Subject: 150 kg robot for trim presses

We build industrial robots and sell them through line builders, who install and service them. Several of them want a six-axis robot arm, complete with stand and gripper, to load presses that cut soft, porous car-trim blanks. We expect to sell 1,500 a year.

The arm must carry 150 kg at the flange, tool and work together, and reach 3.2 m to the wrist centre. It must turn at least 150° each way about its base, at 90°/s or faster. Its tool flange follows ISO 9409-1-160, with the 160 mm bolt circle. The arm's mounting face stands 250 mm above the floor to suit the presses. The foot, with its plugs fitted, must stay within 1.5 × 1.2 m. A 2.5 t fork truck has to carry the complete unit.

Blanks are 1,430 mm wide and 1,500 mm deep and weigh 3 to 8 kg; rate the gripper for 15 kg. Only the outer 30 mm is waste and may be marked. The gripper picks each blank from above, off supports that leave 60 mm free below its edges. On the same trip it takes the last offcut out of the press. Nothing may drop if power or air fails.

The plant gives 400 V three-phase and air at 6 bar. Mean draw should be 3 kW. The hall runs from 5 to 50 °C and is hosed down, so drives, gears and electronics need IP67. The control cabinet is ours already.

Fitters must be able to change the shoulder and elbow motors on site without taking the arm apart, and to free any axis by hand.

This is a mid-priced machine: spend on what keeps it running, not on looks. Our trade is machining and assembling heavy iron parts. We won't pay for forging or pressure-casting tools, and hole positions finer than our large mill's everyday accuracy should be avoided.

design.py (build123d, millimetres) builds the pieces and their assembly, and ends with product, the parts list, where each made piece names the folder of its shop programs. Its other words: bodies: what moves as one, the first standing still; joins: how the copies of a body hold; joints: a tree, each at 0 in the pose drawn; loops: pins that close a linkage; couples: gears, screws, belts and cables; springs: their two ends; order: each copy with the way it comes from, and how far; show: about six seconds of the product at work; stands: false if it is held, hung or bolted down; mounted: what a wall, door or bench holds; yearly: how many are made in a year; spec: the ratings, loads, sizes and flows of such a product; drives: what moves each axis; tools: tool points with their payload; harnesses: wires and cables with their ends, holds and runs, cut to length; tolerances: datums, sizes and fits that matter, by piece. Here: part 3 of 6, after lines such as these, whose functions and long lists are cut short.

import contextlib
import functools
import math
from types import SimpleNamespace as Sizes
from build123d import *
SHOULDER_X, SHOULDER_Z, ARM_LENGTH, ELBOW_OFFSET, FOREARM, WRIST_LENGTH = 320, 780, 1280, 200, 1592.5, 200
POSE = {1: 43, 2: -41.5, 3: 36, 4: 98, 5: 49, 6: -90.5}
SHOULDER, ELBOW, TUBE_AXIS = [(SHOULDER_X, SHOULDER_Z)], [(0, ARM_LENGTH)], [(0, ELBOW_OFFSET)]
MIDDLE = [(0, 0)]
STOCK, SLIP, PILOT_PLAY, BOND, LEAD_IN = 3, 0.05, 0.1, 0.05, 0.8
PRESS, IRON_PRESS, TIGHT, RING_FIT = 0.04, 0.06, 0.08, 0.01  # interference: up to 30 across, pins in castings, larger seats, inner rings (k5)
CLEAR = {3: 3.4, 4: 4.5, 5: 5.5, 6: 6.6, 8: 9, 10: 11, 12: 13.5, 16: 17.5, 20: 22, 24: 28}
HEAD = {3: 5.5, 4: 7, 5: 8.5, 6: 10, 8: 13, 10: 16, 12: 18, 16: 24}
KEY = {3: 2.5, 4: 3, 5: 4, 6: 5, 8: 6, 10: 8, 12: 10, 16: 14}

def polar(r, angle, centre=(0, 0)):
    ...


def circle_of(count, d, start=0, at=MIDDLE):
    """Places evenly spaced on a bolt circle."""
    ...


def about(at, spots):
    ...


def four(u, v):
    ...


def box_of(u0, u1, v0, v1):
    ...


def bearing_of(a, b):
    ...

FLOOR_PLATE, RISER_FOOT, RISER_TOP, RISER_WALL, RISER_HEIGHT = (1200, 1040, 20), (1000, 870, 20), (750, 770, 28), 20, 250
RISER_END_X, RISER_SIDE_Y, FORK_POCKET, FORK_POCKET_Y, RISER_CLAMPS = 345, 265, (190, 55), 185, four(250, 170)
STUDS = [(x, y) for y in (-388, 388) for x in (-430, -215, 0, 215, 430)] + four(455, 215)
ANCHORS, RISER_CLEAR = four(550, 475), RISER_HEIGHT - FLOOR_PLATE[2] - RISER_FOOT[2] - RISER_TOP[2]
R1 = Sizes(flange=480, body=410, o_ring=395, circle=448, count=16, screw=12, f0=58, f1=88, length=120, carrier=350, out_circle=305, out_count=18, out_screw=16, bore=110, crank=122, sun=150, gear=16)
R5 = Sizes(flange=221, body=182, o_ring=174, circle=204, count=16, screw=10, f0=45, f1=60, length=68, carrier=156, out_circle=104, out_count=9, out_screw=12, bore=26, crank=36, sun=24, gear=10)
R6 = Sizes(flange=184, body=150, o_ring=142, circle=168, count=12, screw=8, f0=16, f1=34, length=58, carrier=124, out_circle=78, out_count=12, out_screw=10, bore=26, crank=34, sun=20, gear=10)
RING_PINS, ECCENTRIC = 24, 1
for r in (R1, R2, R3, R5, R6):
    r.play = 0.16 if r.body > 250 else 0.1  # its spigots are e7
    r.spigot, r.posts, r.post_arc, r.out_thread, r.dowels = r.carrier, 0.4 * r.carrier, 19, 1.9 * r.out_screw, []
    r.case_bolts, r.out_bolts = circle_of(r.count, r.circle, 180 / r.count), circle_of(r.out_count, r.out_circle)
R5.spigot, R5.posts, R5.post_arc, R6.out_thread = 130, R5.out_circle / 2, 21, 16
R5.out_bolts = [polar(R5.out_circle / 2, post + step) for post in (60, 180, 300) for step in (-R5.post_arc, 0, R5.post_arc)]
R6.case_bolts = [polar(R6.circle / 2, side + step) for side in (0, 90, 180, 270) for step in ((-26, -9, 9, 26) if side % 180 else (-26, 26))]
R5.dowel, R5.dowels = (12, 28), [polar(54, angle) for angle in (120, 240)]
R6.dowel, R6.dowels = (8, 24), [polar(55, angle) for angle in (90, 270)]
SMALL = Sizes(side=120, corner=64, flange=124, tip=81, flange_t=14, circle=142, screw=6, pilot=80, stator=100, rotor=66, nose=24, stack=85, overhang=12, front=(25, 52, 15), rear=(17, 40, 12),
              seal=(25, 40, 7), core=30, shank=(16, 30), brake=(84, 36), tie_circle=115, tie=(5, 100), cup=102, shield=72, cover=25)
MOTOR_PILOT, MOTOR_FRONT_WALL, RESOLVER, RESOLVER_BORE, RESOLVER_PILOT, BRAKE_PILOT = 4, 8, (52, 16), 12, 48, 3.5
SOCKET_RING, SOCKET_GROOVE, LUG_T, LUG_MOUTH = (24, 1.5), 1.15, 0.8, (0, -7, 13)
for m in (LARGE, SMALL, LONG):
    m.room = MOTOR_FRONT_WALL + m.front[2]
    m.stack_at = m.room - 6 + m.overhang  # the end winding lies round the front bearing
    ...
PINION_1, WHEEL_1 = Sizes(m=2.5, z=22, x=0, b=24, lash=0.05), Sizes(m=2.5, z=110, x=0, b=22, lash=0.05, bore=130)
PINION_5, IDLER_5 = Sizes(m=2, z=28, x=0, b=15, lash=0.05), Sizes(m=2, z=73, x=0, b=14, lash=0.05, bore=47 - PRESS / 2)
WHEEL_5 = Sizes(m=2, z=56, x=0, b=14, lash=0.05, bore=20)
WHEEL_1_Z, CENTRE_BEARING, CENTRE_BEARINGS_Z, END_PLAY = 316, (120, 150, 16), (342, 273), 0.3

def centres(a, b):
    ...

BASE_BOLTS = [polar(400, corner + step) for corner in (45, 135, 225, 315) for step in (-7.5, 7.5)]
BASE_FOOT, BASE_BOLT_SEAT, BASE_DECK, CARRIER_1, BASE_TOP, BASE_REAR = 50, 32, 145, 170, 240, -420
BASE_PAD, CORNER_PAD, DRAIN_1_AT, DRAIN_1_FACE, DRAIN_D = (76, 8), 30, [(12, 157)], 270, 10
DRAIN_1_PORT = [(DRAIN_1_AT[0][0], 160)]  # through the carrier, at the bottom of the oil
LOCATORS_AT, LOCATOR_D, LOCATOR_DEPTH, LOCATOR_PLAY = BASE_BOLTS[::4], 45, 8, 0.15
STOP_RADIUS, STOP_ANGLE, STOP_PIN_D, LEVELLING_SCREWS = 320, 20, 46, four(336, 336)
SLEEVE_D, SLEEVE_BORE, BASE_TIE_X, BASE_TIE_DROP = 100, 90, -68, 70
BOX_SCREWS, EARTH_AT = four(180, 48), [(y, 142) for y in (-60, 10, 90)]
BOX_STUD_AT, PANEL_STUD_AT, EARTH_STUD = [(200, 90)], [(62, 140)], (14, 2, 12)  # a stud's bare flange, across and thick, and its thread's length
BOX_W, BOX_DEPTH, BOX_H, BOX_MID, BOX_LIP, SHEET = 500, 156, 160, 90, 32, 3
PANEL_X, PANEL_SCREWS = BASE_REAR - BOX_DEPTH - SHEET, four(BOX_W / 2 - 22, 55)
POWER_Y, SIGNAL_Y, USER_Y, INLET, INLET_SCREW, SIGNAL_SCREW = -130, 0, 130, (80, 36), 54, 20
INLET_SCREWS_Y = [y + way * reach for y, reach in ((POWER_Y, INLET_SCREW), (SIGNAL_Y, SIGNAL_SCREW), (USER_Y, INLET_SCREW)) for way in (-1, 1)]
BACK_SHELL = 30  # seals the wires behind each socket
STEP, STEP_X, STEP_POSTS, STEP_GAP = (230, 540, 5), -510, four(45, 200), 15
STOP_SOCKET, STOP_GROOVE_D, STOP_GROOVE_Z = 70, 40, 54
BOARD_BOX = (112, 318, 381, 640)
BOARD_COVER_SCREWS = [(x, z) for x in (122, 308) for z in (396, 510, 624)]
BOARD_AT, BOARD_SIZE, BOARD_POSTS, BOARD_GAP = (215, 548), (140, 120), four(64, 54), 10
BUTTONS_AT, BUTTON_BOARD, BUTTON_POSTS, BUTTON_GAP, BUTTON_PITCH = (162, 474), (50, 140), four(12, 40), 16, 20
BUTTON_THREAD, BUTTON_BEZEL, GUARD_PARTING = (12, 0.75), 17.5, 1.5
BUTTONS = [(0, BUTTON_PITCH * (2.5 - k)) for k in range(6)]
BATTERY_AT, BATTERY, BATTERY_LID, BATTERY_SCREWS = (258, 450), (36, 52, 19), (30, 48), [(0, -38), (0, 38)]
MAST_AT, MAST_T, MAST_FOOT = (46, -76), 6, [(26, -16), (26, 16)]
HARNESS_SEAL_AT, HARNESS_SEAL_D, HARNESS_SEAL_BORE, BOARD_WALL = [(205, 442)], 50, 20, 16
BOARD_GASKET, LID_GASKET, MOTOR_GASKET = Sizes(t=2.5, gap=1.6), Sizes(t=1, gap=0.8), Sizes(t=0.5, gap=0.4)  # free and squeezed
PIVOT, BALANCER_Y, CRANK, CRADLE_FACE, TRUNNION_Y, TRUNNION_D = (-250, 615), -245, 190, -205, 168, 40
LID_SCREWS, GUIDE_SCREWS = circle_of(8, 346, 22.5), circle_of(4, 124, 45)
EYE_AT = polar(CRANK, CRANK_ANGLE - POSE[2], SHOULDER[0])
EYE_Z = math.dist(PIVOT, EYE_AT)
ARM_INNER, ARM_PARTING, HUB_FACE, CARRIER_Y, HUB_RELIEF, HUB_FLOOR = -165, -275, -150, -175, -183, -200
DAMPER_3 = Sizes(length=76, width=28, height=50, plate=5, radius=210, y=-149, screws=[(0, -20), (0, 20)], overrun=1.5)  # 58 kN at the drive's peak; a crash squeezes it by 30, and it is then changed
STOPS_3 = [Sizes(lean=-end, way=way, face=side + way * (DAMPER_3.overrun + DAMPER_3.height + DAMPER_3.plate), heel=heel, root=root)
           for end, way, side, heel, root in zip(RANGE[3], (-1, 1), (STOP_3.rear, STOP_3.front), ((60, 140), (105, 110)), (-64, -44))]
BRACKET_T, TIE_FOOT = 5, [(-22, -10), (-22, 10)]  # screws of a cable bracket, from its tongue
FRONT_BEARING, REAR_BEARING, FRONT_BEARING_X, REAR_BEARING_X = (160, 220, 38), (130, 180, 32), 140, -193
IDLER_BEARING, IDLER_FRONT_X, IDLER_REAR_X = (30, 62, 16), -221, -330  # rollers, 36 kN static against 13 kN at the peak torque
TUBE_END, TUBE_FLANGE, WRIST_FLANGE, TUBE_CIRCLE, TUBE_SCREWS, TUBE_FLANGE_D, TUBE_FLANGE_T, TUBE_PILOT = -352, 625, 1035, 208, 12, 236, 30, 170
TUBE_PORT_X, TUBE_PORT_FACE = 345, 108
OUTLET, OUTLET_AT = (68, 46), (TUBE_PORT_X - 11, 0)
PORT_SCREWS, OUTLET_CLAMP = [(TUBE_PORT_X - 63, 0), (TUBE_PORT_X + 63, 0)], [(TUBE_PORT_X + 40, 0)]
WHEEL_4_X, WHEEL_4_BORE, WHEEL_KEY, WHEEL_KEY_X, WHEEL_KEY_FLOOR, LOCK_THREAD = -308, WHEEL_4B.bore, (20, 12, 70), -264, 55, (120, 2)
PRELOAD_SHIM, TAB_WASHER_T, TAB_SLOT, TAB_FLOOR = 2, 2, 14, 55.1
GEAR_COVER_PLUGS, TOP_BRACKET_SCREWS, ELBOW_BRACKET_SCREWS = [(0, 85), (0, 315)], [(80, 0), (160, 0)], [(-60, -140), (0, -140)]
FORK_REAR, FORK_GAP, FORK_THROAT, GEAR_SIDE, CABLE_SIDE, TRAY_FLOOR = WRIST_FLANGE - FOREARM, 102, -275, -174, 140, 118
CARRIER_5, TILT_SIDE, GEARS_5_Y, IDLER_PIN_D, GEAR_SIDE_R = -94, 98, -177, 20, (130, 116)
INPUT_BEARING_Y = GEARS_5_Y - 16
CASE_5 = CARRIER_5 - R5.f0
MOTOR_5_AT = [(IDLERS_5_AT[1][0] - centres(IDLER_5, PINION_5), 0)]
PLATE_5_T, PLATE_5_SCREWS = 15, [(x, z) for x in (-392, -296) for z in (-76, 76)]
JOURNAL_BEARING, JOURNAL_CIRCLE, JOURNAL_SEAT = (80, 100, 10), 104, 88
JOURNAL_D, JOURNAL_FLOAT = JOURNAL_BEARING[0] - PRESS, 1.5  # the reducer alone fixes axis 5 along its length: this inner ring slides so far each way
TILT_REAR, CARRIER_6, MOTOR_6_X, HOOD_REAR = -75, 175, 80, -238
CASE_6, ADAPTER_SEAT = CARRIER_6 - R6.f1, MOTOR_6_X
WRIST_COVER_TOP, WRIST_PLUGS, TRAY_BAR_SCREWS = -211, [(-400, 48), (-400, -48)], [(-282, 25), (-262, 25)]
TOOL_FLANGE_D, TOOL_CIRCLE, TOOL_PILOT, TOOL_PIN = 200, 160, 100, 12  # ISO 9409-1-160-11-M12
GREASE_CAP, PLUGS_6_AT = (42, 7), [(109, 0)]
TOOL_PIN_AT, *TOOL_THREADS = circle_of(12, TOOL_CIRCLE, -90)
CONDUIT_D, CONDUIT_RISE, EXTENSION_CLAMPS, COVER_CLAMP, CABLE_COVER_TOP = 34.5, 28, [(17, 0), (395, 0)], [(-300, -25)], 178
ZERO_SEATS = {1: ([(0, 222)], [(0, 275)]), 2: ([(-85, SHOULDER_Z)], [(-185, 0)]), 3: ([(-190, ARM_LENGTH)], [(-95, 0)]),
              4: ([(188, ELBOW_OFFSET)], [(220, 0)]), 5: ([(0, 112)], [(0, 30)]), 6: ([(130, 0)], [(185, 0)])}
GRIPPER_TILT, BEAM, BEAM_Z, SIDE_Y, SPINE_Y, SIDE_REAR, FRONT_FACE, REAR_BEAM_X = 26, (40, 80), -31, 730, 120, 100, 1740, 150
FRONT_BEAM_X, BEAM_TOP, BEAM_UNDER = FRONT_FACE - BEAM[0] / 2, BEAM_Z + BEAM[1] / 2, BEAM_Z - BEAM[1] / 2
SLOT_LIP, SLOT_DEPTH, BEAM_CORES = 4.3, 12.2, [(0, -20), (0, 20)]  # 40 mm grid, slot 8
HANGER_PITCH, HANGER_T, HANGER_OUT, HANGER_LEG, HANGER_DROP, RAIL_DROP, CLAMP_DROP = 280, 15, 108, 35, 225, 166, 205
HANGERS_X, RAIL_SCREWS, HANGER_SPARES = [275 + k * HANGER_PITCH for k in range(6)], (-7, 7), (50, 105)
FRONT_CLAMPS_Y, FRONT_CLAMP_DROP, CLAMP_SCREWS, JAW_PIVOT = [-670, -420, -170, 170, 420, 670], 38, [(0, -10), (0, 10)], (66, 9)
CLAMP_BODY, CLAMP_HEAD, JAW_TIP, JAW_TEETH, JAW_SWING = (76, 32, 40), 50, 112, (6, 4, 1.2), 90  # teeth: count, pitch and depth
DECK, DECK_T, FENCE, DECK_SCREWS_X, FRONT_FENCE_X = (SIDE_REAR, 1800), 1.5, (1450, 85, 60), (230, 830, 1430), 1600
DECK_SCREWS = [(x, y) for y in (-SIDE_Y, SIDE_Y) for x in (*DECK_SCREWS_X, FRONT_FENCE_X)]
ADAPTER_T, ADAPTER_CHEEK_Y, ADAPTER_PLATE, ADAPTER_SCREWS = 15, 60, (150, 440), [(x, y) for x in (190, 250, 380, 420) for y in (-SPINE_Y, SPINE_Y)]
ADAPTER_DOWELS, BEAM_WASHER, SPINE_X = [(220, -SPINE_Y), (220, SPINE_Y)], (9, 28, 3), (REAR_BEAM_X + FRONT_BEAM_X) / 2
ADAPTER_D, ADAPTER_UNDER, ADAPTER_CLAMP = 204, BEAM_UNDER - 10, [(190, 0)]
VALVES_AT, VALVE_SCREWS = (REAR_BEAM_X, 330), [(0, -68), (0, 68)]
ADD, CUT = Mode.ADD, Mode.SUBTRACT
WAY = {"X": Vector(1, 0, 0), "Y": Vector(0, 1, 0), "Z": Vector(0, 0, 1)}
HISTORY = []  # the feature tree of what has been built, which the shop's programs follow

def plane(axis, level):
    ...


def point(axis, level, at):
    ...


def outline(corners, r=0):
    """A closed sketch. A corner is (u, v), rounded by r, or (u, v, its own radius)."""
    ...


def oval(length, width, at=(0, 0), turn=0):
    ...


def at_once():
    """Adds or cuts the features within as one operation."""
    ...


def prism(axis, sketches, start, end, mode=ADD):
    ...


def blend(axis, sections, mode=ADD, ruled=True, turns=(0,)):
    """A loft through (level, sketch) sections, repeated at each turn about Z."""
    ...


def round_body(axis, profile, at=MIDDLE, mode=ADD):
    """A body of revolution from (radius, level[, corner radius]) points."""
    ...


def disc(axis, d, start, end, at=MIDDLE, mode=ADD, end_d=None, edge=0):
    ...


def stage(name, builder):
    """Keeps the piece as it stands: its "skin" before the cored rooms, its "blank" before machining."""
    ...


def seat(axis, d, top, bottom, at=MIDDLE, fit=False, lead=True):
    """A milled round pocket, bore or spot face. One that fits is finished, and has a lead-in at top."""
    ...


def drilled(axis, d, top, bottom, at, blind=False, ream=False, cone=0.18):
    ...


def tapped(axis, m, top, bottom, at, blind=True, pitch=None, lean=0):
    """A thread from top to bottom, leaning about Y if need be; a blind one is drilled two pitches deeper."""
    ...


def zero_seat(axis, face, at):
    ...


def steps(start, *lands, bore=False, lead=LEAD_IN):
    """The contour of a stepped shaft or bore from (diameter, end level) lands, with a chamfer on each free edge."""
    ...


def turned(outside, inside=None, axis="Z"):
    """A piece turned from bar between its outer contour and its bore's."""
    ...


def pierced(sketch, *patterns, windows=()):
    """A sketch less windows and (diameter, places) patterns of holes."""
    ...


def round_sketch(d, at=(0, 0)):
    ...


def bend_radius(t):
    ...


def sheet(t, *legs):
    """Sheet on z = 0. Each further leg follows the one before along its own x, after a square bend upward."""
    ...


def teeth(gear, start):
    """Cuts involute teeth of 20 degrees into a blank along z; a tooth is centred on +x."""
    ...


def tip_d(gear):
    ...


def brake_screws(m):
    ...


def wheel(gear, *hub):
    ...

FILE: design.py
def make_axis_5_idler():
    """A lip seats it on its bearing; the cover's boss stands behind the lip."""
    lip = IDLER_5.b + 1.5
    with BuildPart() as idler:
        turned(steps(0, (tip_d(IDLER_5), IDLER_5.b), (60, lip), lead=0), steps(0, (IDLER_5.bore, IDLER_5.b), (42, lip), bore=True, lead=0.3))
        teeth(IDLER_5, 0)
    return idler.part


def make_axis_5_wheel():
    return wheel(WHEEL_5)


def make_idler_pin():
    """z = 0 is the floor of the gear room."""
    with BuildPart() as pin:
        turned(steps(-21, (IDLER_PIN_D + PRESS, 0), (27, CASE_5 - GEARS_5_Y), (IDLER_PIN_D + RING_FIT, CASE_5 - INPUT_BEARING_Y + 9), lead=0.5))
    return pin.part


# ================================================================ other turned and milled pieces
def make_cable_sleeve():
    with BuildPart() as sleeve:
        turned(steps(-5, (108, 0), (SLEEVE_D + TIGHT, CARRIER_1 - BASE_DECK), (SLEEVE_D - PILOT_PLAY, 237)), steps(-5, (SLEEVE_BORE, 237), bore=True, lead=2))
    return sleeve.part


def make_stop_pin():
    """In a crash it bends and is then replaced; a blow at full reach and speed is still too much for it."""
    d = STOP_PIN_D - SLIP
    with BuildPart() as pin:
        turned(steps(-136, (d, STOP_GROOVE_Z - 5.5), (STOP_GROOVE_D, STOP_GROOVE_Z + 5.5), (d, STOP_SOCKET), lead=1))
    return pin.part


def make_locating_sleeve():
    """Pressed into the riser round a bolt; z = 0 is the riser's top."""
    with BuildPart() as sleeve:
        pressed, loose = steps(-LOCATOR_DEPTH, (LOCATOR_D + IRON_PRESS, 0), lead=1.5), steps(0, (LOCATOR_D - LOCATOR_PLAY, 12), lead=1.5)
        turned([*pressed[:3], ((LOCATOR_D - LOCATOR_PLAY) / 2, 0), *loose[2:]], steps(-LOCATOR_DEPTH, (CLEAR[24], 12), bore=True))
    return sleeve.part


def make_preload_shim():
    """Picked from a set in steps of 0.02, so that the tube's bearings have their preload when the wheel meets its shoulder."""
    with BuildPart() as shim:
        sheet(PRELOAD_SHIM, pierced(round_sketch(146), (REAR_BEARING[0] + 0.5, MIDDLE)))
    return shim.part


def make_motor_5_plate():
    """z = 0 carries the motor's flange."""
    idler = centres(IDLER_5, PINION_5)
    with BuildPart() as plate:
        sheet(PLATE_5_T, pierced(outline([(-88, -88, 80), (124, -88, 12), (124, 88, 12), (-88, 88, 80)]), (66, MIDDLE)))
        seat("Z", SMALL.pilot, 0, 5, fit=True)
        seat("Z", 27 + SLIP, 0, PLATE_5_T + 0.5, [(idler, 0)], fit=True)
        tapped("Z", SMALL.screw, 0, PLATE_5_T, circle_of(4, SMALL.circle, 45), blind=False)
        drilled("Z", CLEAR[6], 0, PLATE_5_T, about((-MOTOR_5_AT[0][0], 0), PLATE_5_SCREWS))
    return plate.part


def make_journal():
    """z = 0 lies on the cheek."""
    reach = TRAY_FLOOR - TILT_SIDE
    tip = -reach - JOURNAL_BEARING[2] - JOURNAL_FLOAT
    with BuildPart() as journal:
        turned(steps(tip, (JOURNAL_D, JOURNAL_FLOAT - reach), (JOURNAL_SEAT - PILOT_PLAY, 0), (118, 5), lead=0.5), steps(tip, (70, 5), bore=True, lead=2))
        drilled("Z", CLEAR[6], 5, 0, circle_of(4, JOURNAL_CIRCLE, 45))
    return journal.part


def make_axis_6_adapter():
    with BuildPart() as adapter:
        turned(steps(MOTOR_6_X, (R6.flange - PILOT_PLAY, CASE_6)), steps(MOTOR_6_X, (SMALL.pilot, MOTOR_6_X + 5), (44, 102), (124, 116), (R6.body, CASE_6), bore=True), "X")
        tapped("X", SMALL.screw, MOTOR_6_X, MOTOR_6_X + 14, circle_of(4, SMALL.circle, 45))
        drilled("X", CLEAR[8], CASE_6, MOTOR_6_X, R6.case_bolts)
        for way in (1, -1):
            tapped("Z", 10, way * R6.flange / 2, way * (R6.flange / 2 - 11), PLUGS_6_AT, pitch=1)
            drilled("Z", 8, way * (R6.flange / 2 - 11), way * 60, PLUGS_6_AT)
        zero_seat("Y", R6.flange / 2, ZERO_SEATS[6][0])
    return adapter.part


def make_tool_flange():
    with BuildPart() as flange:
        turned(steps(CARRIER_6 - 4, (TOOL_FLANGE_D, WRIST_LENGTH)), steps(CARRIER_6 - 4, (R6.carrier, CARRIER_6), (GREASE_CAP[0], CARRIER_6 + 8), (96, WRIST_LENGTH - 8), (TOOL_PILOT, WRIST_LENGTH), bore=True), "X")
        with at_once():
            tapped("X", 12, WRIST_LENGTH, WRIST_LENGTH - 20, TOOL_THREADS)
            drilled("X", TOOL_PIN, WRIST_LENGTH, WRIST_LENGTH - 16, [TOOL_PIN_AT], blind=True, ream=True)
            drilled("X", CLEAR[R6.out_screw], CARRIER_6 + 8, CARRIER_6, R6.out_bolts)
            drilled("X", R6.dowel[0], CARRIER_6, CARRIER_6 + R6.dowel[1] / 2 + 1, R6.dowels, blind=True, ream=True)
            zero_seat("Y", TOOL_FLANGE_D / 2, ZERO_SEATS[6][1])
    return flange.part

# ================================================================ riser
def make_floor_plate():
    with BuildPart() as plate:
        sheet(FLOOR_PLATE[2], pierced(outline(four(FLOOR_PLATE[0] / 2, FLOOR_PLATE[1] / 2), 5), (22, ANCHORS)))
        tapped("Z", 20, FLOOR_PLATE[2], 0, STUDS, blind=False)
    return plate.part


def make_riser_foot():
    with BuildPart() as foot:
        sheet(RISER_FOOT[2], pierced(outline(four(RISER_FOOT[0] / 2, RISER_FOOT[1] / 2), 5), (24, STUDS), (30, four(130, 365)), windows=[outline(four(290, 210), 40)]))
    return foot.part


def make_riser_top():
    with BuildPart() as top:
        sheet(RISER_TOP[2] + 2, pierced(outline(four(RISER_TOP[0] / 2, RISER_TOP[1] / 2), 10), (480, MIDDLE)))
        stage("blank", top)
        drilled("Z", 9, RISER_TOP[2] + 2, 0, RISER_CLAMPS)  # hold the weldment on the machine
        seat("Z", BASE_PAD[0] + 6, RISER_TOP[2] + 2, RISER_TOP[2], BASE_BOLTS)
        seat("Z", CORNER_PAD + 6, RISER_TOP[2] + 2, RISER_TOP[2], LEVELLING_SCREWS)
        seat("Z", LOCATOR_D, RISER_TOP[2], RISER_TOP[2] - LOCATOR_DEPTH, LOCATORS_AT, fit=True)
        tapped("Z", 24, RISER_TOP[2], 0, BASE_BOLTS, blind=False)
    return top.part


def make_riser_end_wall():
    with BuildPart() as wall:
        pockets = [outline(about((way * FORK_POCKET_Y, 85), four(FORK_POCKET[0] / 2, FORK_POCKET[1] / 2)), 10) for way in (-1, 1)]
        sheet(RISER_WALL, pierced(outline([(-412, 0), (412, 0), (368, RISER_CLEAR), (-368, RISER_CLEAR)]), windows=pockets))
    return wall.part


def make_riser_side_wall():
    with BuildPart() as wall:
        sheet(RISER_WALL, outline(box_of(-RISER_END_X, RISER_END_X, 0, RISER_CLEAR)))
    return wall.part


# ================================================================ covers and brackets of sheet
def strip(length, width):
    return outline(box_of(0, length, -width / 2, width / 2))


def make_connector_box():
    """From one lip round to the other; z = 0 carries the panel."""
    lip, side, wall = BOX_LIP - 2 * SHEET, BOX_DEPTH - 4 * SHEET, BOX_W - 4 * SHEET

    def raised(length):
        """Between its bends a wall reaches from the floor to the roof."""
        edge = [(0, BOX_H / 2), (3, BOX_H / 2 + SHEET - 0.4), (length - 3, BOX_H / 2 + SHEET - 0.4), (length, BOX_H / 2)]
        return outline([(u, -v) for u, v in edge] + edge[::-1])
    with BuildPart() as box:
        front = pierced(raised(wall), (CLEAR[6], about((wall / 2, 0), BOX_SCREWS)), windows=[outline(about((wall / 2, 0), four(148, 60)), 20)])
        flank, (y, z) = raised(side), PANEL_SCREWS[0]
        first = pierced(outline(box_of(BOX_W / 2 - BOX_LIP, wall / 2, -BOX_H / 2, BOX_H / 2)), (7, [(y, z), (y, -z)]))
        sheet(SHEET, first, flank, front, flank, pierced(strip(lip, BOX_H), (7, [(wall / 2 - y, z), (wall / 2 - y, -z)])))
    return box.part


def make_connector_panel():
    """Floor, panel and roof of the box; z = 0 is the top of the roof, and the panel's face lies at x = 0."""
    deep, high = BOX_DEPTH - SHEET, BOX_H
    inlets = [(high / 2, y) for y in (POWER_Y, USER_Y)]
    with BuildPart() as panel:
        face = pierced(strip(high, BOX_W), (CLEAR[5], [(high / 2 + z, y) for y, z in PANEL_SCREWS]), (20.5, [(high / 2, SIGNAL_Y)]), (6, [(high / 2, y) for y in INLET_SCREWS_Y]),
                       windows=[outline(about(at, four(INLET[1] / 2, INLET[0] / 2)), 3) for at in inlets])
        roof = pierced(outline(box_of(-2 * SHEET - deep, -2 * SHEET, -BOX_W / 2, BOX_W / 2)), (CLEAR[5], about((PANEL_X - STEP_X, 0), STEP_POSTS)))
        sheet(SHEET, roof, face, strip(deep, BOX_W))
    return panel.part


def make_step_plate():
    with BuildPart() as plate:
        sheet(STEP[2], pierced(outline(four(STEP[0] / 2, STEP[1] / 2), 40), (CLEAR[5], STEP_POSTS)))
    return plate.part


def battery_window(at=(0, 0)):
    return outline(about(at, four(BATTERY[0] / 2 + 5, BATTERY[1] / 2 + 3)), 4)


def make_board_cover():
    with BuildPart() as cover:
        sheet(SHEET, pierced(outline(box_of(*BOARD_BOX), 18), (CLEAR[6], BOARD_COVER_SCREWS), (BUTTON_THREAD[0] + 0.3, about(BUTTONS_AT, BUTTONS)), (CLEAR[4], about(BUTTONS_AT, BUTTON_POSTS)),
                             (6, about(BATTERY_AT, BATTERY_SCREWS)), windows=[battery_window(BATTERY_AT)]))
    return cover.part


def make_board_gasket():
    """Of self-adhesive closed-cell foam; a washer in each hole limits its squeeze."""
    x0, x1, z0, z1 = BOARD_BOX
    with BuildPart() as gasket:
        sheet(BOARD_GASKET.t, pierced(outline(box_of(*BOARD_BOX), 18), (12.2, BOARD_COVER_SCREWS), windows=[outline(box_of(x0 + 21, x1 - 21, z0 + 10, z1 - 12), 14)]))
    return gasket.part


def make_lid_gasket():
    with BuildPart() as gasket:
        sheet(LID_GASKET.t, pierced(outline(four(*BATTERY_LID), 12), (CLEAR[4], BATTERY_SCREWS), windows=[battery_window()]))
    return gasket.part


def make_battery_lid():
    with BuildPart() as lid:
        sheet(SHEET, pierced(outline(four(*BATTERY_LID), 12), (CLEAR[4], BATTERY_SCREWS)))
    return lid.part


def make_button_guard():
    with BuildPart() as guard:
        blend("Z", [(0, oval(139.8, 43.8, turn=90)), (GUARD_PARTING, oval(140, 44, turn=90)), (8, oval(139.2, 43.2, turn=90))])
        blend("Z", [(2.5, oval(134.2, 38.2, turn=90)), (8, oval(134.8, 38.8, turn=90))], CUT)
        disc("Z", BUTTON_BEZEL + 0.5, 0, 2.5, BUTTONS, CUT, end_d=BUTTON_BEZEL + 0.7)
        disc("Z", CLEAR[4], 0, 2.5, BUTTON_POSTS, CUT, end_d=CLEAR[4] + 0.2)
    return guard.part


def tongue(length, root=40, width=20):
    """A leg that narrows to a tongue, round which cables are tied."""
    return outline([(0, -root / 2), (22, -root / 2), (36, -width / 2), (length, -width / 2, 4), (length, width / 2, 4), (36, width / 2), (22, root / 2), (0, root / 2)])


def bracket_foot(screws, t=BRACKET_T, back=36, half=20):
    """A foot whose tongue rises with its middle at x = 0."""
    heel = -bend_radius(t) - t / 2
    return pierced(outline([(-back, -half, 4), (heel, -half), (heel, half), (-back, half, 4)]), (CLEAR[8], screws))


def make_hub_bracket():
    with BuildPart() as bracket:
        sheet(BRACKET_T, bracket_foot(TIE_FOOT), tongue(122))
    return bracket.part


def make_base_bracket():
    with BuildPart() as bracket:
        side = [(0, 20), (6, 28), (30, 28), (40, 20), (100, 20)]
        sheet(SHEET, bracket_foot(TIE_FOOT, SHEET), strip(BASE_TIE_DROP - 4 * SHEET, 40), pierced(outline([(x, -y) for x, y in side] + side[::-1]), windows=[oval(33, 14, (17.5, 0), 90)]))
    return bracket.part


def make_cable_mast():
    """Stands on the frame beside axis 1 and leads both bundles up."""
    with BuildPart() as mast:
        post = outline([(0, -36), (16, -36), (16, -76, 4), (86, -76, 4), (86, -28), (320, -28), (320, -50, 6), (410, -50, 6), (410, 28, 6), (210, 28), (210, 76, 4), (140, 76, 4), (140, 28), (0, 36)])
        windows = [outline(box_of(*sides), 3) for sides in ((31, 71, -56, -24), (158, 192, 16, 58), (342, 388, -42, -28), (342, 388, -8, 14))]
        sheet(MAST_T, bracket_foot([(-x, y) for x, y in MAST_FOOT], MAST_T, 40, 36), pierced(post, windows=windows))
    return mast.part


def make_balancer_bracket():
    """Held by two screws of the lid; its arm lies over the housing."""
    (x, y), top = LID_SCREWS[0], 250
    with BuildPart() as bracket:
        plate = pierced(outline([(x - 20, -y - 20, 8), (top, -y - 20), (top, y + 20), (x - 20, y + 20, 8)]), (CLEAR[12], [(x, y), (x, -y)]))
        sheet(SHEET, plate, pierced(outline([(0, -y - 20), (34, -y - 20), (110, -45, 8), (110, 45, 8), (34, y + 20), (0, y + 20)]), windows=[outline(box_of(55, 88, -30, 30), 4)]))
    return bracket.part


def make_top_bracket():
    """Lies on the arm housing; two bars take the bundles that cross from the lower arm."""
    with BuildPart() as bracket:
        sheet(BRACKET_T, pierced(outline([(60, -40), (150, -40), (150, -95), (245, -95), (245, 95), (150, 95), (150, 40), (60, 40)], 6), (CLEAR[8], TOP_BRACKET_SCREWS), windows=[outline(box_of(196, 225, -80, 80), 4)]))
    return bracket.part


def make_elbow_bracket():
    """Hangs under motor 3; x runs down from axis 3."""
    with BuildPart() as bracket:
        plate = pierced(outline([(122, -20, 6), (231, -20), (231, 80), (122, 80, 6)]), (CLEAR[8], [(-z, -x) for x, z in ELBOW_BRACKET_SCREWS]))
        sheet(BRACKET_T, plate, outline([(0, 80), (0, -20), (29, -20), (29, -70, 4), (49, -70, 4), (49, 80, 6)]))
    return bracket.part


def make_rear_bracket():
    """Stands behind the gear cover."""
    with BuildPart() as bracket:
        sheet(BRACKET_T, bracket_foot(TIE_FOOT), pierced(strip(49, 40), windows=[outline(box_of(14, 33, -13, 13), 3)]))
    return bracket.part


def make_tray_bar():
    with BuildPart() as bar:
        sheet(SHEET, pierced(outline(box_of(-345, -250, 15, 35), 4), (CLEAR[6], TRAY_BAR_SCREWS)))
    return bar.part


def make_port_cover():
    with BuildPart() as cover:
        sheet(SHEET, pierced(oval(152, 82, (TUBE_PORT_X, 0)), (CLEAR[6], PORT_SCREWS)))
    return cover.part


def make_outlet_cover():
    with BuildPart() as cover:
        sheet(SHEET, pierced(oval(152, 82, (TUBE_PORT_X, 0)), (CLEAR[6], PORT_SCREWS), (CLEAR[8], OUTLET_CLAMP), windows=[oval(*OUTLET, OUTLET_AT)]))
    return cover.part


def board(size, posts, t):
    with BuildPart() as part:
        prism("Z", pierced(outline(four(size[0] / 2, size[1] / 2)), (4.3, posts)), 0, t)
    return part.part


def make_measurement_board():
    return board(BOARD_SIZE, BOARD_POSTS, 1.6)


def make_brake_release_board():
    return board(BUTTON_BOARD, BUTTON_POSTS, 1.6)


# ================================================================ gripper
def beam_outline():
    """Corners of the light 40 x 80 profile with its six slots, and of its five hollows."""
    slot = [(0, -4.1), (SLOT_LIP, -4.1), (SLOT_LIP, -10), (7, -10), (SLOT_DEPTH, -4.8)]
    slot += [(deep, -side) for deep, side in reversed(slot)]
    w, h = BEAM[0] / 2, BEAM[1] / 2
    half = [(w, -h + 2)] + [(w - deep, z + side) for _, z in BEAM_CORES for deep, side in slot] + [(w, h - 2), (w - 2, h)] + [(-side, h - deep) for deep, side in slot] + [(-w + 2, h)]
    middle = [(18, -8), (18, 8), (12, 8), (5, 14), (-5, 14), (-12, 8), (-18, 8), (-18, -8), (-12, -8), (-5, -14), (5, -14), (12, -8)]
    corners = [about(spot, four(3, 3)) for spot in four(w - 5, h - 5)]
    return half + [(-u, -v) for u, v in half], [middle, *corners]


def beam(start, end):
    corners, hollows = beam_outline()
    prism("X", pierced(outline(corners), (6.8, BEAM_CORES), windows=[outline(hollow) for hollow in hollows]), start, end)
    HISTORY.append(Sizes(kind="beam", start=start, end=end))


def tapped_beam(half):
    beam(-half, half)
    for way in (-1, 1):
        tapped("X", 8, way * half, way * (half - 24), BEAM_CORES, blind=False)


def make_side_beam():
    with BuildPart() as side:
        beam(SIDE_REAR, FRONT_FACE)
        drilled("Y", CLEAR[8], BEAM[0] / 2, -BEAM[0] / 2, [(x, z) for x in (REAR_BEAM_X, FRONT_BEAM_X) for _, z in BEAM_CORES])
    return side.part


def make_cross_beam():
    with BuildPart() as cross:
        tapped_beam(SIDE_Y - BEAM[0] / 2)
        drilled("Y", CLEAR[8], BEAM[0] / 2, -BEAM[0] / 2, [(x, z) for x in (-SPINE_Y, SPINE_Y) for _, z in BEAM_CORES])
    return cross.part


def make_spine_beam():
    with BuildPart() as spine:
        tapped_beam((FRONT_BEAM_X - REAR_BEAM_X - BEAM[0]) / 2)
        drilled("Z", TOOL_PIN, -BEAM[1] / 2, 19 - BEAM[1] / 2, [(ADAPTER_DOWELS[0][0] - SPINE_X, 0)], blind=True, ream=True, cone=0.3)
    return spine.part


def make_deck_sheet():
    with BuildPart() as deck:
        sheet(DECK_T, pierced(outline(box_of(*DECK, -SIDE_Y - 20, SIDE_Y + 20), 5), (CLEAR[8], DECK_SCREWS)))
    return deck.part


def make_fence():
    """x runs outward from the screws."""
    with BuildPart() as fence:
        sheet(DECK_T, pierced(outline(box_of(-18, 16, -FENCE[0] / 2, FENCE[0] / 2)), (CLEAR[8], [(0, x - DECK_SCREWS_X[1]) for x in DECK_SCREWS_X])), strip(FENCE[1], FENCE[0]))
    return fence.part


def make_front_fence():
    with BuildPart() as fence:
        sheet(DECK_T, pierced(outline(box_of(-18, 16, -SIDE_Y - 20, SIDE_Y + 20)), (CLEAR[8], [(0, -SIDE_Y), (0, SIDE_Y)])), strip(FENCE[2], 2 * SIDE_Y + 40))
    return fence.part


def hanger_holes():
    tapped("X", 6, HANGER_OUT, HANGER_OUT - 13, [(z - RAIL_DROP, HANGER_T / 2) for z in RAIL_SCREWS])
    drilled("X", CLEAR[5], HANGER_OUT, HANGER_OUT - HANGER_LEG, [(z - CLAMP_DROP, HANGER_T / 2) for _, z in CLAMP_SCREWS])


def make_hanger():
    """x runs outward from the middle of the side beam, y up from its underside."""
    inner = HANGER_OUT - HANGER_LEG
    with BuildPart() as hanger:
        sheet(HANGER_T, outline([(-70, 0, 3), (-70, -30, 3), (inner, -30, 14), (inner, -HANGER_DROP, 0), (HANGER_OUT, -HANGER_DROP, 3), (HANGER_OUT, 0, 24)]))
        drilled("Y", CLEAR[8], 0, -30, [(0, HANGER_T / 2)])
        tapped("X", 5, HANGER_OUT, HANGER_OUT - 10, [(-drop, HANGER_T / 2) for drop in HANGER_SPARES])
        hanger_holes()
    return hanger.part


def make_clamp_foot():
    """The foot of a hanger, which the rail alone carries."""
    with BuildPart() as foot:
        sheet(HANGER_T, outline(box_of(HANGER_OUT - HANGER_LEG, HANGER_OUT, -HANGER_DROP, 15 - RAIL_DROP), 3))
        hanger_holes()
    return foot.part


def make_rail():
    with BuildPart() as rail:
        sheet(6, pierced(outline(four(HANGER_PITCH + 14, 17), 3), (CLEAR[6], [(k * HANGER_PITCH, z) for k in (-1, 0, 1) for z in RAIL_SCREWS])))
    return rail.part


def make_clamp_plate():
    with BuildPart() as plate:
        sheet(6, pierced(outline(box_of(-18, 18, -FRONT_CLAMP_DROP - 24, 16), 3), (CLEAR[8], MIDDLE), (CLEAR[5], about((0, -FRONT_CLAMP_DROP), CLAMP_SCREWS))))
    return plate.part


def make_adapter_disc():
    with BuildPart() as adapter:
        turned(steps(-6, (TOOL_PILOT - PILOT_PLAY, 0), (ADAPTER_D, ADAPTER_T)), axis="X")
        drilled("X", CLEAR[12], ADAPTER_T, 0, circle_of(6, TOOL_CIRCLE))
        drilled("X", TOOL_PIN, ADAPTER_T, 0, [TOOL_PIN_AT], ream=True)
    return adapter.part


def make_adapter_cheek():
    """A knee from the disc to under the plate, as far as the front screws."""
    heel, high = (polar(reach, GRIPPER_TILT + 90, polar(ADAPTER_T, GRIPPER_TILT)) for reach in (-196, 68))
    throat = REAR_BEAM_X - BEAM[0] / 2 - 4
    with BuildPart() as cheek:
        sheet(ADAPTER_T, outline([high, (*heel, 20), (170, heel[1], 40), (420, -96, 6), (420, ADAPTER_UNDER), (throat, ADAPTER_UNDER, 20), (throat, -40, 10), (20, 74, 10)]))
    return cheek.part


def make_adapter_plate():
    with BuildPart() as plate:
        sheet(10, pierced(outline(box_of(*ADAPTER_PLATE, -SPINE_Y - 20, SPINE_Y + 20), 15), (CLEAR[8], ADAPTER_SCREWS), windows=[outline(box_of(230, 410, -44, 44), 25)]))
        tapped("Z", 8, 0, 10, ADAPTER_CLAMP, blind=False)
        drilled("Z", TOOL_PIN, 0, 10, ADAPTER_DOWELS, ream=True)
    return plate.part


# ================================================================ bought parts
def hexagon(across):
    return outline(circle_of(6, across / math.cos(math.pi / 6)))


@functools.cache
def make_cap_screw(m, length):
    with BuildPart() as screw:
        round_body("Z", [(0, -length), (m / 2, -length), (m / 2, 0), (HEAD[m] / 2, 0), (HEAD[m] / 2, 0.9 * m), (0.44 * HEAD[m], m), (0, m)])
        prism("Z", hexagon(KEY[m]), 0.45 * m, m, CUT)
    return screw.part


def make_hexagon_bolt(m, length, across, head):
    with BuildPart() as bolt:
        disc("Z", m, 0, -length)
        prism("Z", hexagon(across), 0, head)
    return bolt.part


def make_nut(m, across, height):
    with BuildPart() as nut:
        prism("Z", pierced(hexagon(across), (m, MIDDLE)), 0, height)
    return nut.part


def make_standoff(m, across, length, stud):
    with BuildPart() as standoff:
        prism("Z", hexagon(across), 0, length)
        disc("Z", m, 0, -stud)
        disc("Z", m, length, 2, mode=CUT)
    return standoff.part


def make_blind_standoff():
    with BuildPart() as standoff:
        disc("Z", 8, 0, BUTTON_GAP)
        disc("Z", 4, 0, 6, mode=CUT)
        disc("Z", 4, BUTTON_GAP, BUTTON_GAP - 6, mode=CUT)
    return standoff.part


@functools.cache
def make_ring(bore, outside, width):
    """A washer, bush, stud or pin."""
    with BuildPart() as ring:
        round_body("Z", box_of(bore / 2, outside / 2, 0, width))
    return ring.part


def make_diamond_pin(d, length):
    """Its lower half is relieved along x, which points to the round pin; the upper half is pressed in."""
    with BuildPart() as pin:
        with BuildSketch():
            Circle(d / 2)
            Polygon((0.4 * d, 0), (0, 0.75 * d), (-0.4 * d, 0), (0, -0.75 * d), align=None, mode=Mode.INTERSECT)
        extrude(amount=length / 2)
        round_body("Z", [(0, length / 2), ((d + PRESS) / 2, length / 2), ((d + PRESS) / 2, length - LEAD_IN), (d / 2 - 0.3, length), (0, length)])
    return pin.part


def make_lock_nut():
    with BuildPart() as nut:
        round_body("Z", [(60, 0), (69, 0), (77.5, 5), (77.5, 20), (60, 20)])
        blend("Z", [(z, outline(box_of(70.5, 80, -6, 6))) for z in (0, 20)], CUT, turns=(0, 90, 180, 270))
    return nut.part


def make_tab_washer():
    """Of its outer tabs only the one that is bent into the nut is drawn"""
    with BuildPart() as washer:
        round_body("Z", box_of(60.1, 69, 0, TAB_WASHER_T))
        prism("Z", outline(box_of(TAB_FLOOR + 0.3, 62, 0.2 - TAB_SLOT / 2, TAB_SLOT / 2 - 0.2)), 0, TAB_WASHER_T)
        prism("Y", outline([(66, 0), (73, 0, 2), (73, 13), (71, 13), (71, TAB_WASHER_T), (66, TAB_WASHER_T)]), -5.8, 5.8)
    return washer.part


def make_key():
    with BuildPart() as key:
        prism("Z", oval(WHEEL_KEY[2], WHEEL_KEY[0]), 0, WHEEL_KEY[1])
    return key.part


def make_oil_plug():
    with BuildPart() as plug:
        round_body("Z", [(0, -12), (8, -12), (8, 0), (10.5, 0), (10.5, 3), (0, 3)])
        prism("Z", hexagon(8), 3, -4.5, CUT)
    return plug.part


def make_headless_screw(m, length, key):
    """A set screw or a flush plug."""
    with BuildPart() as screw:
        disc("Z", m, 0, -length)
        prism("Z", hexagon(key), 0, -min(length / 2, 6), CUT)
    return screw.part


def make_shaft_seal(bore, outside, width):
    """The air side lies on z = 0."""
    r, big = bore / 2, outside / 2
    with BuildPart() as seal:
        round_body("Z", [(r + 1, 0), (big, 0), (big, width), (big - 2, width), (big - 2, 2), (r + 3, 2), (r + 3, width - 1), (r, width - 1), (r, width - 2)])
    return seal.part


def make_o_ring(outside):
    """Of 3 mm cord, drawn as it is stretched into its groove and squeezed."""
    r = outside / 2
    with BuildPart() as ring:
        round_body("Z", [(r, -0.9), (r, 0.9), (r - 1.2, 1.8), (r - 2.4, 0.9), (r - 2.4, -0.9), (r - 1.2, -1.8)])
    return ring.part


def raceway(size, taper, play):
    """Where the outer ring meets the row of balls or rollers, which is drawn as part of the inner ring."""
    bore, outside, width = size
    crown = 0.25 if size == IDLER_BEARING else 0.42  # cylindrical rollers are square to their ends
    shares = [(0.45, 0), (0.8, 1)] if taper else [(0.7, 0), (0.7, 0.24), (0.82, crown), (0.82, 1 - crown), (0.7, 0.76), (0.7, 1)]
    return [((bore + share * (outside - bore)) / 2 + play, along * width) for share, along in shares]


def make_inner_ring(size, taper=False):
    bore, outside, width = size
    rib, row = (bore + 0.32 * (outside - bore)) / 2, raceway(size, taper, -0.04)
    first, last = ((a[0] + (b[0] - a[0]) * 0.1 * taper, z) for a, b, z in ((row[0], row[1], 0.1 * width), (row[-1], row[-2], 0.9 * width)))
    with BuildPart() as ring:
        round_body("Z", [(bore / 2, 0), (rib, 0), (rib, first[1]), first, *row[1:-1], last, (rib, last[1]), (rib, width), (bore / 2, width)])
    return ring.part


def make_outer_ring(size, taper=False):
    with BuildPart() as ring:
        round_body("Z", [(size[1] / 2, size[2]), (size[1] / 2, 0), *raceway(size, taper, 0)])
    return ring.part


def make_damper(d, height):
    with BuildPart() as damper:
        disc("Z", d, 0, height, end_d=d - 4, edge=3)
        disc("Z", 8, 0, -12)
    return damper.part


def buffer_outline(hole):
    return pierced(outline(four(DAMPER_3.width / 2, DAMPER_3.length / 2), 3), (hole, DAMPER_3.screws))


def make_small_damper():
    with BuildPart() as damper:
        prism("Z", buffer_outline(HEAD[6] + 1), DAMPER_3.plate, DAMPER_3.plate + DAMPER_3.height)
    return damper.part


def make_damper_plate():
    with BuildPart() as plate:
        prism("Z", buffer_outline(CLEAR[6]), 0, DAMPER_3.plate)
    return plate.part


# ---------------------------------------------------------------- cycloidal reducers, along z from the output face
def reducer_levels(r):
    """Where the output flange ends and the hold flange begins, and the bore of the case."""
    return 0.3 * r.length, 0.74 * r.length, (r.carrier + r.body) / 2


def reducer_posts(r, play=0):
    with BuildSketch(mode=Mode.PRIVATE) as posts:
        for post in (60, 180, 300):
            SlotArc(Edge.make_circle(r.posts, start_angle=post - r.post_arc, end_angle=post + r.post_arc), 0.115 * r.carrier + 2 * play)
    return posts.sketch


def make_reducer_case(r):
    low, high, bore = reducer_levels(r)
    body, floor, groove = (r.body - r.play) / 2, r.body / 2 - 2.4, o_ring_level(r)
    notch = [(body, groove - 2), (floor, groove - 2), (floor, groove + 2), (body, groove + 2)]
    flange = [(body, r.f0), (r.flange / 2, r.f0), (r.flange / 2, r.f1), (body, r.f1)]
    pins = r.carrier / 2 + 0.014 * r.carrier + 1.5
    with BuildPart() as case:
        round_body("Z", [(bore / 2, 8), (body, 8), *(notch + flange if groove < r.f0 else flange + notch), (body, r.length), (bore / 2, r.length), (bore / 2, high), (pins, high), (pins, low), (bore / 2, low)])
        with at_once():
            disc("Z", 0.028 * r.carrier, low + 1, high - 1, circle_of(RING_PINS, 2 * pins))
            disc("Z", CLEAR[r.screw], r.f0, r.f1, r.case_bolts, CUT)
    return case.part


def o_ring_level(r):
    return r.f0 - 12 if r is R5 else r.f1 + 12


def make_reducer_carrier(r):
    low, high, _ = reducer_levels(r)
    with BuildPart() as carrier:
        with at_once():
            round_body("Z", box_of(r.bore / 2, (r.spigot - r.play) / 2, 0, 5))
            round_body("Z", box_of(r.bore / 2, (r.carrier - r.play) / 2, 5, low))
            round_body("Z", box_of(r.bore / 2, r.carrier / 2, high, r.length))
            prism("Z", reducer_posts(r), low, high)
            disc("Z", 0.1 * r.carrier, high, r.length, circle_of(3, 2 * r.crank), CUT)
            if r is R5:
                disc("Z", CLEAR[r.out_screw], 0, r.length, r.out_bolts, CUT)
            else:
                disc("Z", r.out_screw, 0, r.out_thread, r.out_bolts, CUT)
            if r.dowels:
                disc("Z", r.dowel[0] + PRESS, 0, r.dowel[1] / 2 + 1, r.dowels, CUT)
            if r is R1:  # its drain, and the seat of the centre gear's lower bearing
                floor = CENTRE_BEARINGS_Z[1] - CARRIER_1
                disc("Z", DRAIN_D, 0, low, DRAIN_1_PORT, CUT)
                round_body("Z", [(0, floor - 1), (69, floor - 1), (69, floor), (CENTRE_BEARING[1] / 2, floor), (CENTRE_BEARING[1] / 2, r.length), (0, r.length)], mode=CUT)
    return carrier.part


def make_reducer_bearing(r):
    """One of the two angular-contact main bearings."""
    with BuildPart() as ring:
        round_body("Z", box_of(r.carrier / 2, reducer_levels(r)[2] / 2 - 0.04, 0, 0.16 * r.length))
    return ring.part


def make_cycloid_disc(r):
    lobes, tip = RING_PINS - 1, r.carrier / 2
    rim = Wire([Edge.make_three_point_arc(*[polar(tip - deep * r.carrier, 360 * (k + share) / lobes) for share, deep in ((0, 0.018), (0.5, 0), (1, 0.018))]) for k in range(lobes)])
    with BuildPart() as part:
        prism("Z", pierced(Face(rim), (r.bore + 6, MIDDLE), (0.14 * r.carrier, circle_of(3, 2 * r.crank)), windows=[reducer_posts(r, ECCENTRIC + 0.5)]), 0, 0.22 * r.length - 1)
    return part.part


def disc_places(r):
    low, high, _ = reducer_levels(r)
    return [Pos(ECCENTRIC, 0, low + 0.5), Pos(-ECCENTRIC, 0, (low + high) / 2 + 0.5)]


def make_reducer_crank(r):
    """An eccentric shaft with its spur gear."""
    low, high, _ = reducer_levels(r)
    with BuildPart() as crank:
        with at_once():
            disc("Z", 0.1 * r.carrier, high - 1, r.length + 3)
            disc("Z", 0.14 * r.carrier, low, (low + high) / 2, [(ECCENTRIC, 0)])
            disc("Z", 0.14 * r.carrier, (low + high) / 2, high, [(-ECCENTRIC, 0)])
            disc("Z", 2 * r.crank - r.sun - 1, r.length + 2, r.length + 2 + r.gear)
    return crank.part


def make_input_gear(r, m, reach):
    """In the motor's frame."""
    with BuildPart() as gear:
        turned(steps(-reach, (r.sun, -m.nose), (m.shank[0] + PRESS, m.shank[1] - m.nose)))
    return gear.part


def make_centre_gear():
    """In the frame's coordinates."""
    with BuildPart() as gear:
        (upper, lower), (bore, _, width), teeth_at = CENTRE_BEARINGS_Z, CENTRE_BEARING, CARRIER_1 + R1.length + 1
        turned(steps(lower, (bore + RING_FIT, lower + width), (128, teeth_at), (R1.sun, teeth_at + 17), (138, WHEEL_1_Z), (WHEEL_1.bore + TIGHT, upper - 3), (128, upper), (bore + RING_FIT, upper + width)),
               steps(lower, (SLEEVE_D + 4, upper + width), bore=True))
    return gear.part


def make_input_shaft_5():
    """In the reducer's frame."""
    with BuildPart() as shaft:
        bearing = CARRIER_5 - INPUT_BEARING_Y
        turned(steps(R5.length - 14, (R5.bore - 0.08, R5.length), (R5.sun, CARRIER_5 - GEARS_5_Y), (WHEEL_5.bore + PRESS, bearing), (17 + RING_FIT, bearing + 10), lead=0.5))
    return shaft.part


# ---------------------------------------------------------------- inside the motors
def make_stator(m):
    with BuildPart() as stator:
        round_body("Z", box_of(m.rotor / 2 + 0.8, (m.stator - BOND) / 2, m.stack_at, m.stack_at + m.stack))
    return stator.part


def make_end_winding(m):
    with BuildPart() as winding:
        inner, outer = m.rotor / 2 + 3, m.stator / 2 - 6
        round_body("Z", [(inner, 0), (outer, 0), (outer, m.overhang, 3), (inner, m.overhang, 3)])
    return winding.part


def make_rotor(m):
    with BuildPart() as rotor:
        round_body("Z", box_of(m.core / 2, m.rotor / 2, m.stack_at, m.stack_at + m.stack))
    return rotor.part


def brake_outline(m):
    return pierced(round_sketch(m.brake[0] - SLIP / 2), (CLEAR[5], brake_screws(m)), (m.rear[0] + 10, MIDDLE), windows=[outline(box_of(m.cup / 2 - 18, 100, -50, 50))])


def make_brake(m):
    """Magnet body, armature and back plate."""
    with BuildPart() as brake:
        prism("Z", brake_outline(m), 0, m.brake[1])
        disc("Z", m.brake[0] - 22, 5.8, 12.2, mode=CUT)
        disc("Z", RESOLVER_PILOT, m.brake[1], m.brake[1] - 2.5, mode=CUT)
    return brake.part


def make_brake_hub(m):
    with BuildPart() as hub:
        prism("Z", pierced(hexagon(m.rear[0] + 4), (m.rear[0] - 3 - PRESS, MIDDLE)), 2, 24)
    return hub.part


def make_brake_disc(m):
    """It slides along its hexagon hub."""
    with BuildPart() as part:
        prism("Z", pierced(round_sketch(m.brake[0] - 24), windows=[hexagon(m.rear[0] + 4 + SLIP)]), 6, 12)
    return part.part


def make_resolver_stator(m):
    with BuildPart() as stator:
        prism("Z", brake_outline(m), 0, 3)
        disc("Z", RESOLVER[0], 3, RESOLVER[1])
        disc("Z", RESOLVER_PILOT - SLIP / 2, 0, -2)
        disc("Z", 36, -2, RESOLVER[1], mode=CUT)
    return stator.part


def make_motor_socket(kind):
    """Power and resolver sockets on a block. x points out of the motor's side, z along the motor; a terminal tongue reaches inside."""
    with BuildPart() as socket:
        prism("X", outline(four(kind.width / 2, 16), 4), 0, kind.height)
        prism("X", outline(four(9, 4)), 0, -kind.tongue)
        disc("X", CLEAR[4], 0, kind.height, kind.screws, CUT)
        disc("X", 8, 8, kind.height, kind.screws, CUT)
        round_body("X", box_of(SOCKET_RING[0] / 2 - 0.1, SOCKET_RING[0] / 2 + 1.9, 0, SOCKET_GROOVE), mode=CUT)
    return socket.part


def make_socket_ring():
    with BuildPart() as ring:
        Torus(sum(SOCKET_RING) / 2, SOCKET_RING[1] / 2)
    return ring.part


# ---------------------------------------------------------------- electrical fittings and air clamps
def make_push_button():
    """z = 0 lies on the cover; its back stands on the board."""
    with BuildPart() as button:
        disc("Z", BUTTON_THREAD[0], 0, -SHEET - BUTTON_GAP)
        disc("Z", BUTTON_BEZEL, 0, 3.5, edge=1.5)
        disc("Z", 11, 3.5, 7, edge=2)
    return button.part


def make_earth_stud():
    across, flange, length = EARTH_STUD
    with BuildPart() as stud:
        disc("Z", across, 0, flange)
        disc("Z", 6, flange, flange + length)
    return stud.part


def make_earth_lug():
    """A crimp lug whose barrel stands upright beside its screw."""
    with BuildPart() as lug:
        prism("Z", pierced(round_sketch(8), (4.3, MIDDLE)), 0, LUG_T)
        prism("X", outline([(-3, 0), (-3, LUG_T), (-4.6, LUG_T), (-4.6, 8), (-5.4, 8), (-5.4, 0)]), -1.5, 1.5)
        disc("Z", 4.4, 5, LUG_MOUTH[2], [LUG_MOUTH[:2]])
    return lug.part


def make_harness_seal():
    """Drawn free: its bore in the frame squeezes the wall by a tenth. z = 0 lies on the floor of the board recess."""
    with BuildPart() as seal:
        bore, body = HARNESS_SEAL_BORE / 2, HARNESS_SEAL_D / 2 + 1.6
        round_body("Z", [(bore, -BOARD_WALL), (body - 2.5, -BOARD_WALL), (body, 6 - BOARD_WALL), (body, 0), (body + 2.5, 0), (body + 2.5, 3), (bore, 3)])
    return seal.part


def make_inlet():
    """A heavy-duty panel socket; z points out of the panel."""
    with BuildPart() as inlet:
        prism("Z", pierced(outline(four(INLET_SCREW + 7, 25), 5), (CLEAR[4], [(-INLET_SCREW, 0), (INLET_SCREW, 0)])), 0, 5)
        prism("Z", outline(four(45, 22), 5), 5, 26)
        disc("X", 7, -45.7, 45.7, [(0, 19)])  # studs for the levers
        prism("Z", outline(four(INLET[0] / 2 - 1, INLET[1] / 2 - 1), 3), 0, -BACK_SHELL)
    return inlet.part


def make_hood():
    with BuildPart() as hood:
        blend("Z", [(26, outline(four(45, 22), 5)), (62, outline(four(44, 21), 6)), (82, outline(four(30, 18), 10))])
        disc("Z", 30, 82, 102, edge=4)
        for way in (-1, 1):  # locking levers
            prism("X", outline(box_of(-14, 14, 12, 46), 4), way * 44, way * 48)
        prism("Z", outline(four(45, 22)), 5, 26, CUT)
        disc("X", 7.1, -46, 46, [(0, 19)], CUT)
    return hood.part

def make_signal_inlet():
    with BuildPart() as inlet:
        prism("Z", pierced(oval(52, 30), (CLEAR[4], [(-SIGNAL_SCREW, 0), (SIGNAL_SCREW, 0)])), 0, 5)
        disc("Z", 20, -BACK_SHELL, 0)
        disc("Z", 23, 5, 24)
    return inlet.part


def make_signal_plug():
    with BuildPart() as plug:
        round_body("Z", [(11.5, 10), (14, 10), (14, 58), (9, 74), (0, 74), (0, 24), (11.5, 24)])
    return plug.part


def make_battery():
    with BuildPart() as battery:
        prism("Z", outline(four(BATTERY[0] / 2, BATTERY[1] / 2), 3), 0, BATTERY[2])
    return battery.part


def make_conduit_clamp():
    """A ring on an M8 stud; the conduit runs along x."""
    with BuildPart() as clamp:
        disc("X", CONDUIT_D + 10, -11, 11, [(0, CONDUIT_RISE)])
        disc("Z", 20, 0, 12)
        disc("Z", 8, 0, -12)
        disc("X", CONDUIT_D, -12, 12, [(0, CONDUIT_RISE)], CUT)
    return clamp.part


def make_outlet_grommet():
    """An edge strip laid round the window of the outlet cover."""
    with BuildPart() as grommet:
        for grow, start, end, mode in ((6, -1.5, 0, ADD), (0, 0, SHEET, ADD), (6, SHEET, SHEET + 1.5, ADD), (-3, -2, SHEET + 2, CUT)):
            prism("Z", oval(OUTLET[0] + grow, OUTLET[1] + grow, OUTLET_AT), start, end, mode)
    return grommet.part


def make_tie_mount():
    with BuildPart() as mount:
        prism("Y", pierced(outline([(-34, 0), (34, 0), (28, 18, 4), (-28, 18, 4)]), windows=[outline(box_of(-16, 16, 8, 13))]), -16, 16)
        disc("Z", 8, 0, -12)
    return mount.part


def make_clamp_body():
    """A radial air gripper, along x from its back. Both jaws fold back behind its front face, so that a row passes the blank's edge from above."""
    (length, width, height), (x, z) = CLAMP_BODY, JAW_PIVOT
    with BuildPart() as body:
        prism("X", outline(four(width / 2, height / 2), 3), 0, CLAMP_HEAD)
        prism("X", outline(four(width / 2 - 2, height / 2 - 1), 3), CLAMP_HEAD, length)
        prism("Y", outline(box_of(CLAMP_HEAD + 4, length, -height / 2, height / 2)), -8.1, 8.1, CUT)
        prism("X", [outline(about(spot, four(1.5, 2))) for spot in four(width / 2 - 1, 12)], 12, CLAMP_HEAD - 4, CUT)  # slots for sensors
        disc("Y", 5, -9, 9, [(x, z), (x, -z)])
        disc("X", 5, 0, 13, CLAMP_SCREWS, CUT)
    return body.part


def make_clamp_jaw(way):
    """The teeth of the upper (1) and the lower jaw (-1) mesh, and bite into the blank's waste edge."""
    count, pitch, depth = JAW_TEETH
    face = [(JAW_TIP - pitch * (count - k / 2), 0.1 + way * depth / 2 * (-1) ** k) for k in range(2 * count + 1)]
    with BuildPart() as jaw:
        prism("Y", pierced(outline([(59, 2, 6), (84, 2), *face, (JAW_TIP, 10, 2), (59, 16, 6)]), (5.1, [JAW_PIVOT])), -8, 8)
        prism("X", [outline(about((y, 0), four(1, depth))) for y in (-3, 3)], 84, JAW_TIP, CUT)  # parts the teeth, so that they hold along the edge too
    return jaw.part


def make_valve_terminal():
    with BuildPart() as valves:
        prism("Z", pierced(outline(four(37, 80), 5), (CLEAR[8], VALVE_SCREWS)), 0, 6)
        prism("Z", outline(four(37, 56), 3), 6, 62)
    return valves.part


def make_slot_nut():
    """z = 0 lies under the lips of the slot, which runs along x."""
    with BuildPart() as nut:
        prism("X", outline([(-6.75, 0), (-6.75, -4), (-4.35, -6.4), (4.35, -6.4), (6.75, -4), (6.75, 0), (3.9, 0), (3.9, 1.2), (-3.9, 1.2), (-3.9, 0)]), -8, 14)
        disc("Z", 8, -7, 2, mode=CUT)
    return nut.part


# ================================================================ where things stand
def on(axis, level, spots=MIDDLE, way=1, turn=0):
    """Places on a face: z points along way times the axis, x lies at the angle turn across it."""
    across = plane(axis, 0).from_local_coords((math.cos(math.radians(turn)), math.sin(math.radians(turn)), 0))
    return [Plane(point(axis, level, spot), x_dir=across, z_dir=WAY[axis] * way).location for spot in spots]


def within(frames, places):
    return [frame * place for frame in (frames if isinstance(frames, list) else [frames]) for place in (places if isinstance(places, list) else [places])]


def squeezed(gasket):
    """A gasket is drawn at its free thickness, in the middle of its gap."""
    return Pos(0, 0, (gasket.gap - gasket.t) / 2)


def meshing(driver, turn, driver_at, follower, follower_at):
    """The angle at which a gear stands with a gap toward its driver's tooth."""
    toward = bearing_of(driver_at, follower_at)
    return toward + 180 + (180 - (turn - toward) * driver.z) / follower.z


BASE = Pos(0, 0, RISER_HEIGHT) * Rot(0, 0, 180)
FRAME = BASE * Rot(0, 0, POSE[1])
LOWER = FRAME * Pos(SHOULDER_X, 0, SHOULDER_Z) * Rot(0, POSE[2], 0)
UPPER = LOWER * Pos(0, 0, ARM_LENGTH) * Rot(0, POSE[3], 0)
TUBE = UPPER * Pos(0, 0, ELBOW_OFFSET) * Rot(POSE[4], 0, 0)
EXTENSION = TUBE * Pos(TUBE_FLANGE, 0, 0)
FORK = TUBE * Pos(FOREARM, 0, 0)
TILT = FORK * Rot(0, POSE[5], 0)
FLANGE = TILT * Rot(POSE[6], 0, 0)
TOOL = FLANGE * Pos(WRIST_LENGTH, 0, 0)
GRIPPER = TOOL * Rot(0, GRIPPER_TILT, 0)
BALANCER = FRAME * Pos(PIVOT[0], BALANCER_Y, PIVOT[1]) * Rot(0, 90 - bearing_of(PIVOT, EYE_AT), 0)
EYE = BALANCER * Pos(0, 0, EYE_Z)
FLIP = Rot(180, 0, 0)

RED_1 = BASE * Pos(0, 0, CARRIER_1)
CASE_1_AT = FRAME * Pos(0, 0, CARRIER_1)
RED_2, CASE_2_AT = LOWER * on("Y", CARRIER_Y)[0], FRAME * on("Y", CARRIER_Y, SHOULDER)[0]
RED_3, CASE_3_AT = LOWER * on("Y", CARRIER_Y, ELBOW)[0], UPPER * on("Y", CARRIER_Y)[0]
RED_5, CASE_5_AT = TILT * on("Y", CARRIER_5, way=-1)[0], FORK * on("Y", CARRIER_5, way=-1)[0]
RED_6, CASE_6_AT = FLANGE * on("X", CARRIER_6, way=-1)[0], TILT * on("X", CARRIER_6, way=-1)[0]
DAMPERS_3 = [UPPER * Rot(0, stop.lean, 0) * on("X", stop.face, [(DAMPER_3.y, -DAMPER_3.radius)], -stop.way)[0] for stop in STOPS_3]
